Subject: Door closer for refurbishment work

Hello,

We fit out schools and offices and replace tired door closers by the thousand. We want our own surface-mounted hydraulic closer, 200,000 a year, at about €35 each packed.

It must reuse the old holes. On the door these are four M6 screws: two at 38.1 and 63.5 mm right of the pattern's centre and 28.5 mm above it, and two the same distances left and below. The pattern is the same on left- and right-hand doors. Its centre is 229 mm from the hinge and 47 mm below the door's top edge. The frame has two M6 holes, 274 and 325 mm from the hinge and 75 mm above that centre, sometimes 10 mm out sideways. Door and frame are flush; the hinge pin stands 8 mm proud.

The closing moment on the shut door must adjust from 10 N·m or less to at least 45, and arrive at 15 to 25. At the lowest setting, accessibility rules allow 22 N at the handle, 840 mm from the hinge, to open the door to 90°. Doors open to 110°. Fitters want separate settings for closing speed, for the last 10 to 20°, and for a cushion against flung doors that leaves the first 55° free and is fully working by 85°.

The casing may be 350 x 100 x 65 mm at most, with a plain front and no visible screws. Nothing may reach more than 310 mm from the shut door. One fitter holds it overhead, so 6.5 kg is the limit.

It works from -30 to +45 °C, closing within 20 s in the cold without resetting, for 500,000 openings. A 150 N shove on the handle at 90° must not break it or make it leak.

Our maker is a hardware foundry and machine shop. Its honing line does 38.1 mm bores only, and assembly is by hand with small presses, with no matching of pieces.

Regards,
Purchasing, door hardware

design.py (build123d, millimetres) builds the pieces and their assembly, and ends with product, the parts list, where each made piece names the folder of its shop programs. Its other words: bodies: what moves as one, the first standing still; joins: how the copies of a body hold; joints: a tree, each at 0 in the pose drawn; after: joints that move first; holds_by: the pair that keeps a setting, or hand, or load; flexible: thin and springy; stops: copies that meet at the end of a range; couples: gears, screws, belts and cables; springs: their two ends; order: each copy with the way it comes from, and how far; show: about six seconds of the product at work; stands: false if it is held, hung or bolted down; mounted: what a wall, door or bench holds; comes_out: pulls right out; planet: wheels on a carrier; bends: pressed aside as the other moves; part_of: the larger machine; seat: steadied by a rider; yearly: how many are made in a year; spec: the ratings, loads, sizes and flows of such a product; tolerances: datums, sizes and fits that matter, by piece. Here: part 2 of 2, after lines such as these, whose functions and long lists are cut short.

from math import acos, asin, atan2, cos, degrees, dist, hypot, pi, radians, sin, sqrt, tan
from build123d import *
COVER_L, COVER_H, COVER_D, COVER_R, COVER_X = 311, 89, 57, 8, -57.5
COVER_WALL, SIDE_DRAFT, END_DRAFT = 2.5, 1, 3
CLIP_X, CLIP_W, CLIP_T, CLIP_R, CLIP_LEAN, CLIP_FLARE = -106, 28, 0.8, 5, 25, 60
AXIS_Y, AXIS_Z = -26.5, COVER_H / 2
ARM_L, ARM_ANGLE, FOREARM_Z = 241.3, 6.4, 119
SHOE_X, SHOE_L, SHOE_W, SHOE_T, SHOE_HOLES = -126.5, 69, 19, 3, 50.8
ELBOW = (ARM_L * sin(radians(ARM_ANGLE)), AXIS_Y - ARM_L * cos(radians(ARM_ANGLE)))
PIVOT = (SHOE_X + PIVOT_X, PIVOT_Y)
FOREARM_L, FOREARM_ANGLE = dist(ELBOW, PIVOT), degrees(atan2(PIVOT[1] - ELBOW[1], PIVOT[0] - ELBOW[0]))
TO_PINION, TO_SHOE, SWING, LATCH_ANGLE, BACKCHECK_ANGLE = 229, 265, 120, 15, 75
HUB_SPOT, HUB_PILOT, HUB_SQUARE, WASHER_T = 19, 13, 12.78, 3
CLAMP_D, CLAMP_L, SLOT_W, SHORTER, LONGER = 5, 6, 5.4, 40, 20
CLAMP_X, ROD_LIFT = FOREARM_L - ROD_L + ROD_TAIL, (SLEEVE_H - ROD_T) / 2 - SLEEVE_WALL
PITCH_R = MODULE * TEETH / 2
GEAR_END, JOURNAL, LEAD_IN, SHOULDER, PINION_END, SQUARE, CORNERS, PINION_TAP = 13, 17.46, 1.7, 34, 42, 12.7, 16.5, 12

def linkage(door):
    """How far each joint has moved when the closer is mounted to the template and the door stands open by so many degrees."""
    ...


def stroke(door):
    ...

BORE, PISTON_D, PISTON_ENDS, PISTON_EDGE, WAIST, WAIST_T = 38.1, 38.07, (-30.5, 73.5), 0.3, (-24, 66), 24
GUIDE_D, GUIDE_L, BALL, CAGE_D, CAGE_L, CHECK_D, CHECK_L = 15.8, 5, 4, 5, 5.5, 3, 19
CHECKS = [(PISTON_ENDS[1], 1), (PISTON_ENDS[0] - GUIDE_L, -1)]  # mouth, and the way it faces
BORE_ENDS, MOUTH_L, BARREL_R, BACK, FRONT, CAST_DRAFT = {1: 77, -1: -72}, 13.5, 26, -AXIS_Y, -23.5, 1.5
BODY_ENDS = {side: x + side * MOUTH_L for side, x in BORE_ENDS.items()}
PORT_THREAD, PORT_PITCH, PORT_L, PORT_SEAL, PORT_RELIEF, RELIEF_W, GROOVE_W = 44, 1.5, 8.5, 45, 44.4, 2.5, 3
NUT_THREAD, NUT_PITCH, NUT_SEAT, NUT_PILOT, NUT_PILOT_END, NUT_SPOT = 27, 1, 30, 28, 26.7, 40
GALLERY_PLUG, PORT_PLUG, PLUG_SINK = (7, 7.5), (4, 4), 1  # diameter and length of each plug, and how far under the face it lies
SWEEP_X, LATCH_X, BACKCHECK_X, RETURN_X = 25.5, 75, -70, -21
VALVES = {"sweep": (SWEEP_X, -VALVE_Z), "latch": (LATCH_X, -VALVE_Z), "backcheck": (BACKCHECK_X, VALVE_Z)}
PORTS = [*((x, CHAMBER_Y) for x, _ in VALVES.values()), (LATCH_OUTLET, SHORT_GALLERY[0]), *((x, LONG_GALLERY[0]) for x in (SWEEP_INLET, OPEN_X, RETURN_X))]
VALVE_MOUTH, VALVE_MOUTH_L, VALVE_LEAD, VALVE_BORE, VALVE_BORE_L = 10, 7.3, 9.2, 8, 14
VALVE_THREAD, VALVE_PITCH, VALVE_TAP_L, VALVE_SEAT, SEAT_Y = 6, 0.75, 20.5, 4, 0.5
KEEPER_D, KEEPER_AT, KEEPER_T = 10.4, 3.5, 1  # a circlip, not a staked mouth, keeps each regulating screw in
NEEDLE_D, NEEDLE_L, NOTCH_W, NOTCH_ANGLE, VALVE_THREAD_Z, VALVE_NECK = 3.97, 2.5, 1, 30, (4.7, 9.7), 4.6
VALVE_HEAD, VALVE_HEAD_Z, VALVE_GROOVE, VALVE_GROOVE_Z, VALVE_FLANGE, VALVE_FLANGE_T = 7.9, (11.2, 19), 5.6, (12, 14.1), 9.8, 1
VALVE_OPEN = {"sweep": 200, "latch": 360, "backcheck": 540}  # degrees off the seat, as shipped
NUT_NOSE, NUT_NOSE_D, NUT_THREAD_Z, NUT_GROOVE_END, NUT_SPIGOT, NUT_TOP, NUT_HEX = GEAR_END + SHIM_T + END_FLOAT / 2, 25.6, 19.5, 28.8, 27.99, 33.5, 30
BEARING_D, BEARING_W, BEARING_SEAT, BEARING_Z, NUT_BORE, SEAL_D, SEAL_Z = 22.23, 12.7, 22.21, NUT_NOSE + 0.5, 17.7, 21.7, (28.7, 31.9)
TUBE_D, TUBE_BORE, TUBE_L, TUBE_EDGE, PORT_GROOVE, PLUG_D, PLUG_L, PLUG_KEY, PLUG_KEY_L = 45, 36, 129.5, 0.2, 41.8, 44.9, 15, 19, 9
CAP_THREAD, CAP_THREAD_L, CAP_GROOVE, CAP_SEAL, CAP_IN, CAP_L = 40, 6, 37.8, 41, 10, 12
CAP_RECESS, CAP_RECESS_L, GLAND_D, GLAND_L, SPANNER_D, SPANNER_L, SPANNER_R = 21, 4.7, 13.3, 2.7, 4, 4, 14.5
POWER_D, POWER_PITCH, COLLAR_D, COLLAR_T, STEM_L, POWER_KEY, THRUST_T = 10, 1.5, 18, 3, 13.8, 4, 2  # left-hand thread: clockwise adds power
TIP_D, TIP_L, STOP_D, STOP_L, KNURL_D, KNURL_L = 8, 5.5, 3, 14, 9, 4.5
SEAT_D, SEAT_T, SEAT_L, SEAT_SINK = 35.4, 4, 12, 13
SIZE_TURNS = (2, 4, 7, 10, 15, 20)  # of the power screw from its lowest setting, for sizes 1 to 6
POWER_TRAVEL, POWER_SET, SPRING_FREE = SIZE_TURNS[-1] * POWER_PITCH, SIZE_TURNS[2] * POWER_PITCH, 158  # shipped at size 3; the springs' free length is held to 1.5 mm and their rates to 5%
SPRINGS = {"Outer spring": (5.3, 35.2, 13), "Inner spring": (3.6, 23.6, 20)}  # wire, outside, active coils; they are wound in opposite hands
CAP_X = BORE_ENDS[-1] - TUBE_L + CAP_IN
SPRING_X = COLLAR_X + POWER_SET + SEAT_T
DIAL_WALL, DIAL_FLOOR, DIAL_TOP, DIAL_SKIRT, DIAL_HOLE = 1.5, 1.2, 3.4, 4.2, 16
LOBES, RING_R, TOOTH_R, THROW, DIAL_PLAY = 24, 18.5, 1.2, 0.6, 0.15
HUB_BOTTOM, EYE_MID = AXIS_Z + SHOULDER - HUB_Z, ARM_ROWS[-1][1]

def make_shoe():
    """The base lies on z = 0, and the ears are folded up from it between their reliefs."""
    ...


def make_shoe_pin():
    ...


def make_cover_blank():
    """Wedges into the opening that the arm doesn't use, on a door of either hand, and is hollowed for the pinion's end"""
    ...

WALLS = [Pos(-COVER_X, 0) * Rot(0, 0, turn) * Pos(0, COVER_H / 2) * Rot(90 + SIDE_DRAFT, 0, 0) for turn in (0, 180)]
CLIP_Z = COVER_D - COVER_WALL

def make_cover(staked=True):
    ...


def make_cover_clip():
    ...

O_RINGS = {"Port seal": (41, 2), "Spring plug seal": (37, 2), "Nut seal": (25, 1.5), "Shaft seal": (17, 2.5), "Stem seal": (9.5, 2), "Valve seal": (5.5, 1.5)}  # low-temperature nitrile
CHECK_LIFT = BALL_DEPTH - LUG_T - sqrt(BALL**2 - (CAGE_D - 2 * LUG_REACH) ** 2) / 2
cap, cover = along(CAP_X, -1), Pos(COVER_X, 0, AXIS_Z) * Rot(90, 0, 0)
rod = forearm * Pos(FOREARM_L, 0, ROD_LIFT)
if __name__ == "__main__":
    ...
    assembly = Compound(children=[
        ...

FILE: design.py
        rod * Pos(0, 0, SHOE_T - SHOE_W / 2) * make_shoe_pin(),  # Shoe pin-1
        Pos(SHOE_X, 0, FOREARM_Z + ROD_LIFT) * Rot(90, 0, 0) * make_shoe(),  # Shoe-1
        cover * make_cover(),  # Cover-1
        cover * WALLS[1] * make_cover_blank(),  # Cover blank-1
        Pos(CLIP_X, -CLIP_Z, AXIS_Z) * Rot(-90, 0, 0) * make_cover_clip(),  # Cover clip-1
    ])

X, Y, Z, LEFT, FORWARD, DOWN = [1, 0, 0], [0, 1, 0], [0, 0, 1], [-1, 0, 0], [0, -1, 0], [0, 0, -1]

PINION_RANGE, SHOE_RANGE = [degrees((PISTON_ENDS[1] - BORE_ENDS[1]) / PITCH_R), degrees((PISTON_ENDS[0] - BORE_ENDS[-1]) / PITCH_R)], [-68, 125]
VALVE_RANGE = {name: [-turn, (SEAT_Y - FRONT - KEEPER_AT - VALVE_HEAD_Z[1]) * 360 / VALVE_PITCH - turn] for name, turn in VALVE_OPEN.items()}
SHUT = {name: -turn for name, turn in VALVE_OPEN.items()}
POWER_RANGE = [360 * (turns - SIZE_TURNS[2]) for turns in (0, SIZE_TURNS[-1])]
AJAR = linkage(90)["pinion"]
BRONZE = "#2b261e paint"
OUT = [cos(radians(FOREARM_ANGLE)), sin(radians(FOREARM_ANGLE)), 0]
on_axis = lambda x: [x, AXIS_Y, AXIS_Z]
made = lambda folder, material, finish, **more: dict(folder=folder, material=material, finish=finish, **more)
thread = lambda male, d, pitch, z0, z1: {"male": male, "d": d, "pitch": pitch, "from": [0, 0, z0], "to": [0, 0, z1]}
fit = lambda d, z, size, **more: {"at": [d / 2, 0, z], "size": size, **more}
gland = lambda land, groove, z: [fit(groove, z + GROOVE_W / 2, "h9", ra=1.6), fit(land, z + GROOVE_W + 0.5, "h8")]
put = lambda copies, way=None, travel=40, **more: {"put": copies.split("; "), **({"from": way, "travel": travel} if way else {}), **more}

product = {
    "name": "Door closer",
    "yearly": 200000,
    "part_of": "door",
    "stands": False,
    "mounted": ["Shoe-1", "Body-1"],  # on the frame and on the door; their six screws come loose in the box
    "pieces": {
        "Body": made("body", "cast iron", "grey paint", threads=[
            *({**thread(False, PORT_THREAD, PORT_PITCH, 0, 0), "from": [x + s * PORT_L, 0, 0], "to": [x + s * RELIEF_W, 0, 0]} for s, x in BORE_ENDS.items()),
            *(thread(False, NUT_THREAD, NUT_PITCH, s * NUT_PILOT_END, s * BORE / 2) for s in (1, -1)),
            *({**thread(False, VALVE_THREAD, VALVE_PITCH, 0, 0), "from": [x, FRONT + VALVE_BORE_L, z], "to": [x, FRONT + VALVE_TAP_L, z]} for x, z in VALVES.values())]),
        "Piston": made("piston", "case-hardening steel 16MnCr5", "steel", set=True),
        "Pinion": made("pinion", "case-hardening steel 16MnCr5", "blackened steel"),
        "Bearing nut": made("bearing_nut", "cold-heading steel C10C", "zinc steel", threads=[thread(True, NUT_THREAD, NUT_PITCH, NUT_THREAD_Z, NUT_PILOT_END)]),
        "End plug": made("end_plug", "cold-heading steel C10C", "zinc steel", threads=[thread(True, PORT_THREAD, PORT_PITCH, 0, PORT_L)]),
        "Spring tube": made("spring_tube", "structural steel S355", "zinc steel", threads=[
            thread(True, PORT_THREAD, PORT_PITCH, 0, PORT_L), thread(False, CAP_THREAD, PORT_PITCH, TUBE_L - CAP_IN, TUBE_L - CAP_IN + CAP_THREAD_L)]),
        "Spring plug": made("spring_plug", "cold-heading steel C10C", "zinc steel", threads=[thread(True, CAP_THREAD, PORT_PITCH, 0, CAP_THREAD_L)]),
        "Power screw": made("power_screw", "bolt steel 23MnB4", "blackened steel", threads=[thread(True, POWER_D, POWER_PITCH, POWER_PITCH, POWER_TRAVEL + SEAT_L - 1)]),
        "Spring seat": made("spring_seat", "sintered steel", "steel", threads=[thread(False, POWER_D, POWER_PITCH, 0, SEAT_L)]),
        "Outer spring": made("outer_spring", "spring steel", "blackened steel"),
        "Inner spring": made("inner_spring", "spring steel", "blackened steel"),
        "Regulating screw": made("regulating_screw", "brass C360", "brass", threads=[thread(True, VALVE_THREAD, VALVE_PITCH, *VALVE_THREAD_Z)]),
        "Power dial": made("power_dial", "acetal (POM)", "#6fa83c plastic"),
        "Pointer": made("pointer", "ABS", "#c8401e plastic"),
        "Dial eccentric": made("dial_eccentric", "acetal (POM)", "#6fa83c plastic"),
        "Main arm": made("main_arm", "steel C45", BRONZE),
        "Forearm head": made("forearm_head", "mild steel S235", BRONZE),
        "Forearm tube": made("forearm_tube", "mild steel S235", BRONZE),
        "Rod": made("rod", "mild steel S235", BRONZE),
        "Shoe": made("shoe", "structural steel S355", BRONZE),  # its cold-forming grade, S355MC strip
        "Elbow pin": made("elbow_pin", "cold-heading steel C10C", BRONZE, set=True),
        "Shoe pin": made("shoe_pin", "cold-heading steel C10C", BRONZE, set=True),
        "Shoe bush": made("shoe_bush", "acetal (POM)", "black plastic"),
        "Cover": made("cover", "ABS", "#2b261e plastic", set=True),
        "Cover blank": made("cover_blank", "ABS", "#2b261e plastic"),
        "Cover clip": made("cover_clip", "spring steel", "blackened steel", flexible=True),
        "Needle bearing": {"bought": "full-complement drawn-cup needle bearing 17.46 x 22.23 x 12.7", "material": "bearing steel 100Cr6", "finish": "steel", "grams": 14},
        "Pinion washer": {"bought": "hardened shim washer DIN 988 18 x 25 x 1", "material": "spring steel", "finish": "steel", "grams": 2},
        "Elbow bush": {"bought": "flanged plain bearing 10 x 12 x 10", "material": "acetal (POM)", "finish": "black plastic", "grams": 1},
        **{name: {"bought": f"ORING {bore}x{cord}", "material": "rubber NBR"} for name, (bore, cord) in O_RINGS.items()},
        **{name: {"bought": f"ball-type expansion plug {d} x {length}, 350 bar", "material": "steel", "finish": "zinc steel", "grams": d**3 / 200}
           for name, (d, length) in (("Port plug", PORT_PLUG), ("Gallery plug", GALLERY_PLUG))},
        "Valve circlip": {"bought": "internal circlip DIN 472 10 x 1", "material": "spring steel", "finish": "blackened steel", "grams": 0.3, "flexible": True},
        "Check ball": {"bought": f"BALL {BALL}"},
        "Thrust washer": {"bought": "ISO7089 M10"},
        "Stop pin": {"bought": f"slotted spring pin ISO 8752 {STOP_D} x {STOP_L}", "material": "spring steel", "finish": "blackened steel", "grams": 0.5},
        "Shaft washer": {"bought": "heavy washer DIN 7349 6.4 x 17 x 3", "material": "steel", "finish": "blackened steel", "grams": 5},
        "Shaft screw, thread lock": {"bought": "ISO7380 M6x20", "finish": "blackened steel"},
        "Clamp screw, thread lock": {"bought": "button flange screw ISO 7380-2 M5x6, 10.9, with locking teeth under its flange", "material": "steel", "finish": "blackened steel", "grams": 2,
                                     "threads": [thread(True, CLAMP_D, 0.8, 0, -CLAMP_L)]},  # the teeth bite into the bare lips of the slot
    },
    "bodies": {
        "cylinder": ["Body-1"],
        "arm": ["Pinion-1", "Main arm-1", "Shaft washer-1", "Shaft screw, thread lock-1", "Elbow pin-1"],
        "forearm": ["Forearm head-1", "Forearm tube-1", "Elbow bush-1"],
        "rod": ["Rod-1", "Clamp screw, thread lock-1", "Shoe bush-1", "Shoe bush-2"],
        "shoe": ["Shoe-1", "Shoe pin-1"],
        "cover": ["Cover-1", "Cover clip-1", "Cover blank-1"],
        "piston": ["Piston-1"],
        "power screw": ["Power screw-1", "Stop pin-1", "Dial eccentric-1"],
        "pointer": ["Pointer-1"],
        "seat": ["Spring seat-1"],
        **{f"{name} valve": [f"Regulating screw-{k}", f"Valve seal-{k}"] for k, name in enumerate(VALVES, 1)},
        **{f"ball {k}": [f"Check ball-{k}"] for k in (1, 2)},
    },

    "joins": [  # The threads of nuts, plugs and tube are set with anaerobic thread lock
        # The passage plugs slip in and are then expanded
        *([f"Port plug-{k + 1}", "Body-1", "press"] for k in range(len(PORTS) + 1)),
        *([f"Gallery plug-{k}", "Body-1", "press"] for k in (1, 2)),
        *([f"Needle bearing-{k}", f"Bearing nut-{k}", "press"] for k in (1, 2)),
        ["Power dial-1", "Spring plug-1", "snap"], ["Dial eccentric-1", "Power screw-1", "press"],
        ["Stop pin-1", "Power screw-1", "press"],  # drawn as it sits; it is 0.3 larger when free
        ["Forearm head-1", "Forearm tube-1", "weld"],  # laser weld round the seam
        ["Elbow bush-1", "Forearm head-1", "press"], ["Elbow pin-1", "Main arm-1", "stake"], ["Shoe pin-1", "Shoe-1", "stake"],
        ["Cover-1", "Cover clip-1", "stake"], ["Cover blank-1", "Cover-1", "press"],
    ],
    "joints": [
        {"name": "pinion", "type": "hinge", "on": "cylinder", "moves": "arm", "at": on_axis(0), "axis": DOWN, "range": PINION_RANGE},
        {"name": "elbow", "type": "hinge", "on": "arm", "moves": "forearm", "at": [*ELBOW, FOREARM_Z], "axis": Z},
        {"name": "length", "type": "slide", "on": "forearm", "moves": "rod", "at": [*PIVOT, FOREARM_Z], "axis": OUT, "range": [-SHORTER, LONGER], "holds_by": ["Clamp screw, thread lock-1", "Forearm tube-1"]},
        {"name": "shoe", "type": "hinge", "on": "rod", "moves": "shoe", "at": [*PIVOT, FOREARM_Z], "axis": Z, "range": SHOE_RANGE},
        {"name": "cover", "type": "slide", "on": "cylinder", "moves": "cover", "at": on_axis(CLIP_X), "axis": FORWARD, "range": [0, COVER_D], "comes_out": True,
         "holds_by": ["Cover clip-1", "Spring tube-1"]},
        {"name": "piston", "type": "slide", "on": "cylinder", "moves": "piston", "at": on_axis(0), "axis": LEFT},
        {"name": "power", "type": "hinge", "on": "cylinder", "moves": "power screw", "at": on_axis(CAP_X), "axis": X,
         "range": POWER_RANGE, "holds_by": ["Power screw-1", "Thrust washer-1"], "after": {"cover": COVER_D}},
        {"name": "pointer", "type": "hinge", "on": "power screw", "moves": "pointer", "at": [CAP_X - CAP_L - DIAL_TOP, AXIS_Y + THROW, AXIS_Z], "axis": X},
        {"name": "seat", "type": "slide", "on": "cylinder", "moves": "seat", "at": on_axis(SPRING_X), "axis": X},
        *({"name": name, "type": "screw", "on": "cylinder", "moves": f"{name} valve", "at": [x, AXIS_Y, AXIS_Z + z], "axis": FORWARD, "pitch": VALVE_PITCH,
           "range": VALVE_RANGE[name], "holds_by": [f"Valve seal-{k}", "Body-1"], "after": {"cover": COVER_D}} for k, (name, (x, z)) in enumerate(VALVES.items(), 1)),
        *({"name": f"check {k}", "type": "slide", "on": "piston", "moves": f"ball {k}", "at": on_axis(x), "axis": [way, 0, 0], "range": [0, CHECK_LIFT], "holds_by": "load"}
          for k, (x, way) in enumerate(CHECKS, 1)),
    ],
    "couples": [
        {"follows": "piston", "drive": "pinion", "ratio": radians(PITCH_R), "between": ["Piston-1", "Pinion-1"]},
        {"follows": "seat", "drive": "power", "ratio": POWER_PITCH / 360, "left": True, "between": ["Spring seat-1", "Power screw-1"]},
        {"follows": "pointer", "drive": "power", "ratio": -(LOBES + 1) / LOBES, "planet": True, "between": ["Pointer-1", "Power dial-1"]},
    ],
    "stops": [
        {"joint": "pinion", "at": PINION_RANGE[0], "between": ["Piston-1", "End plug-1"]},
        {"joint": "pinion", "at": PINION_RANGE[1], "between": ["Piston-1", "Spring tube-1"]},  # 11 degrees of door past the rated swing, with the teeth in full mesh
        {"joint": "power", "at": POWER_RANGE[1], "between": ["Spring seat-1", "Stop pin-1"]},  # the other way, the seat runs onto the screw's own collar
        *({"joint": "shoe", "at": at, "between": ["Shoe-1", "Rod-1"]} for at in SHOE_RANGE),
        *({"joint": "length", "at": at, "between": ["Clamp screw, thread lock-1", "Forearm tube-1"]} for at in (-SHORTER, LONGER)),
        *({"joint": name, "at": at, "between": [f"Regulating screw-{k}", stop]} for k, name in enumerate(VALVES, 1) for at, stop in zip(VALVE_RANGE[name], ("Body-1", f"Valve circlip-{k}"))),
        *({"joint": f"check {k}", "at": at, "between": [f"Check ball-{k}", "Piston-1"]} for k in (1, 2) for at in (0, CHECK_LIFT)),
    ],
    "bends": [["Cover clip-1", "Spring tube-1"]],
    "springs": [{"copy": f"{name}-1", "from": ["seat", on_axis(SPRING_X)], "to": ["piston", on_axis(PISTON_ENDS[0])]} for name in SPRINGS],
    "order": [
        put("Body-1"),
        put("; ".join(f"Port plug-{k}" for k, (x, _) in enumerate(PORTS, 1) if x < 0), Z, 15),
        put("; ".join(f"Port plug-{k}" for k, (x, _) in enumerate(PORTS, 1) if x > 0), DOWN, 15),
        put(f"Gallery plug-1; Port plug-{len(PORTS) + 1}", X, 15), put("Gallery plug-2", LEFT, 15),
        {"group": "piston", "steps": [put("Piston-1"), put("Check ball-1", X, 15), put("Check ball-2", LEFT, 15)]}, put("@piston", X, 130),
        put("Pinion-1", Z, 90),
        *(step for k, way, back in ((1, Z, DOWN), (2, DOWN, Z)) for step in (
            {"group": f"nut {k}", "steps": [put(f"Bearing nut-{k}"), put(f"Shaft seal-{k}", way, 10), put(f"Needle bearing-{k}", back, 20), put(f"Nut seal-{k}", back, 20)]},
            put(f"Pinion washer-{k}", way), put(f"@nut {k}", way))),
        {"group": "screw", "steps": [put("Power screw-1"), put("Spring seat-1", X, 45), put("Stop pin-1", FORWARD, 20)]},
        {"group": "adjuster", "steps": [put("Spring plug-1"), put("Spring plug seal-1", X, 15), put("Stem seal-1", X, 15), put("Thrust washer-1", X, 15), put("@screw", X, 25)]},
        {"group": "tube", "steps": [put("Spring tube-1"), put("Port seal-2", X, 20), put("@adjuster", LEFT, 75), put("Inner spring-1", X, 150), put("Outer spring-1", X, 150)]},
        put("@tube", LEFT, 70),  # screwed on in a fixture, at the lowest power
        # Stood on its tube, the body is filled through the open end; once it is plugged, the pinion is worked until both ends are bled of all air through the valves' holes.
        # Then 9 ml is drawn off through the sweep valve's hole, so that the 5% of air for expansion lies between the piston's heads, where no pressure builds.
        # The fluid is an all-weather one, 26 cSt at 40 C and under 900 cSt at -40 C; it is no piece
        {"group": "plug", "steps": [put("End plug-1"), put("Port seal-1", LEFT, 20)]}, put("@plug", X, 25),
        *(step for k, name in enumerate(VALVES, 1) for step in (
            {"group": name, "steps": [put(f"Regulating screw-{k}"), put(f"Valve seal-{k}", FORWARD, 10)]}, put(f"@{name}", FORWARD), put(f"Valve circlip-{k}", FORWARD, 10))),
        put("Power dial-1", LEFT, 15), put("Pointer-1", LEFT, 10), put("Dial eccentric-1", LEFT, 10),  # with the power set to size 3, and the arrow on the third tick
        {"group": "forearm", "steps": [put("Forearm tube-1"), put("Forearm head-1", [-v for v in OUT], 20), put("Elbow bush-1", DOWN, 15)]},
        {"group": "arms", "steps": [put("Main arm-1"), put("@forearm", Z, 20), put("Elbow pin-1", Z, 30)]},
        put("@arms", Z, 20), put("Shaft washer-1", Z, 20), put("Shaft screw, thread lock-1", Z),
        {"group": "rod", "steps": [put("Rod-1"), put("Shoe bush-1", Z, 10), put("Shoe bush-2", DOWN, 10), put("Shoe-1", Y, 30), put("Shoe pin-1", Z, 30)]},
        put("@rod", OUT, 100), put("Clamp screw, thread lock-1", Z, 15),
        {"group": "cover", "steps": [put("Cover-1"), put("Cover clip-1", Y, 60), put("Cover blank-1", [0, cos(radians(SIDE_DRAFT)), -sin(radians(SIDE_DRAFT))], 55)]}, put("@cover", FORWARD, 70),
    ],
    "tolerances": {
        "Body": {"general": "ISO 2768-mK", "datums": [[0, BACK, 0], [40, BORE / 2, 0], [BODY_ENDS[1], 0, 25]],  # the back seats on the door
                 "features": [{"at": [40, BORE / 2, 0], "size": "H6", "ra": 0.4},
                              *(fit(NUT_PILOT, side * NUT_GROOVE_END, "H6", position=0.02) for side in (1, -1)),
                              *({"at": [NUT_SPOT / 2 - 2, 0, side * NUT_SEAT], "place": 0.05} for side in (1, -1)),
                              *({"at": [x + side * (PORT_L + GROOVE_W / 2), PORT_SEAL / 2, 0], "size": "H8", "ra": 1.6} for side, x in BORE_ENDS.items()),
                              *({"at": [x + d / 2, y, z], "size": size} for x, z in VALVES.values() for d, y, size in ((VALVE_BORE, FRONT + VALVE_BORE_L - 2, "H8"), (VALVE_SEAT, SEAT_Y + 1, "H7")))]},
        "Piston": {"general": "ISO 2768-mK", "features": [{"at": [PISTON_ENDS[1] - 4, PISTON_D / 2, 0], "size": "h5", "ra": 0.4}]},
        "Pinion": {"general": "ISO 2768-mK", "features": [feature for side in (1, -1) for feature in (
            fit(JOURNAL, side * NUT_THREAD_Z, "h5", ra=0.2), {"at": [PITCH_R, 0, side * GEAR_END], "place": 0.05}, {"at": [SQUARE / 2, 0, side * (SHOULDER + 3)], "place": 0.02})]},
        "Main arm": {"general": "ISO 2768-mK", "features": [{"at": [HUB_SQUARE / 2, 3, HUB_BOTTOM + 3], "place": 0.02}]},
        "Bearing nut": {"general": "ISO 2768-mK", "datums": [[NUT_HEX / 2, 0, NUT_SEAT], [NUT_SPIGOT / 2, 0, NUT_SEAT - 0.5]],
                        "features": [fit(NUT_SPIGOT, NUT_SEAT - 0.5, "h6"), fit(BEARING_SEAT, NUT_THREAD_Z, "H7", position=0.02), fit(NUT_NOSE_D, NUT_GROOVE_END - 1, "h9"), fit(SEAL_D, sum(SEAL_Z) / 2, "H9"),
                                     {"at": [NUT_NOSE_D / 2 - 0.7, 0, NUT_NOSE], "place": 0.05}]},
        "End plug": {"general": "ISO 2768-mK", "features": gland(PLUG_D, PORT_GROOVE, PORT_L)},
        "Spring tube": {"general": "ISO 2768-mK", "features": [*gland(PLUG_D, PORT_GROOVE, PORT_L), fit(CAP_SEAL, TUBE_L - 2, "H8", ra=1.6)]},
        "Spring plug": {"general": "ISO 2768-mK", "features": [*gland(CAP_SEAL - 0.1, CAP_GROOVE, CAP_THREAD_L), fit(GLAND_D, CAP_RECESS_L + 1, "H9")]},
        "Regulating screw": {"general": "ISO 2768-fH", "features": [{"at": [-NEEDLE_D / 2, 0, -1], "size": "h8"}, fit(VALVE_GROOVE, sum(VALVE_GROOVE_Z) / 2, "h9"), fit(VALVE_HEAD, VALVE_GROOVE_Z[1] + 1, "h9")]},
    },
    "spec": {
        "size": [COVER_L, 279, None],
        "celsius": [-35, 49],
        "work": [{"drive": "pinion", "by": "arm", "out": "piston", "travel": round(stroke(SWING), 1)}],
        # A hand's 150 N on the handle, against the oil, with the door open by 90 degrees
        "loads": [{"joint": "pinion", "newton_metres": 110}, *({"in": copy, "bar": 120} for copy in ("Body-1", "Spring tube-1"))],
        "flows": [  # each valve alone opens and shuts its part of the swing, with the other two left open
            {"of": "oil", "bar": 120, "in": on_axis(30), "out": on_axis(LATCH_X), "open": {"check 1": CHECK_LIFT}, "shut": SHUT},
            *({"of": "oil", "bar": 120, "in": on_axis(x), "out": on_axis(18), "open": {"pinion": turn, name: 0}, "shut": {"pinion": turn, name: SHUT[name]}}
              for name, x, turn in (("latch", LATCH_X, 0), ("sweep", LATCH_X, AJAR), ("backcheck", BACKCHECK_X, AJAR))),
        ],
    },
    "show": [{"move": linkage(door), "seconds": seconds, "steady": True} for door, seconds in ((0, 0.6), (LATCH_ANGLE, 0.6), (45, 0.7), (90, 0.8), (45, 1.3), (LATCH_ANGLE, 1.3), (0, 1))],
}
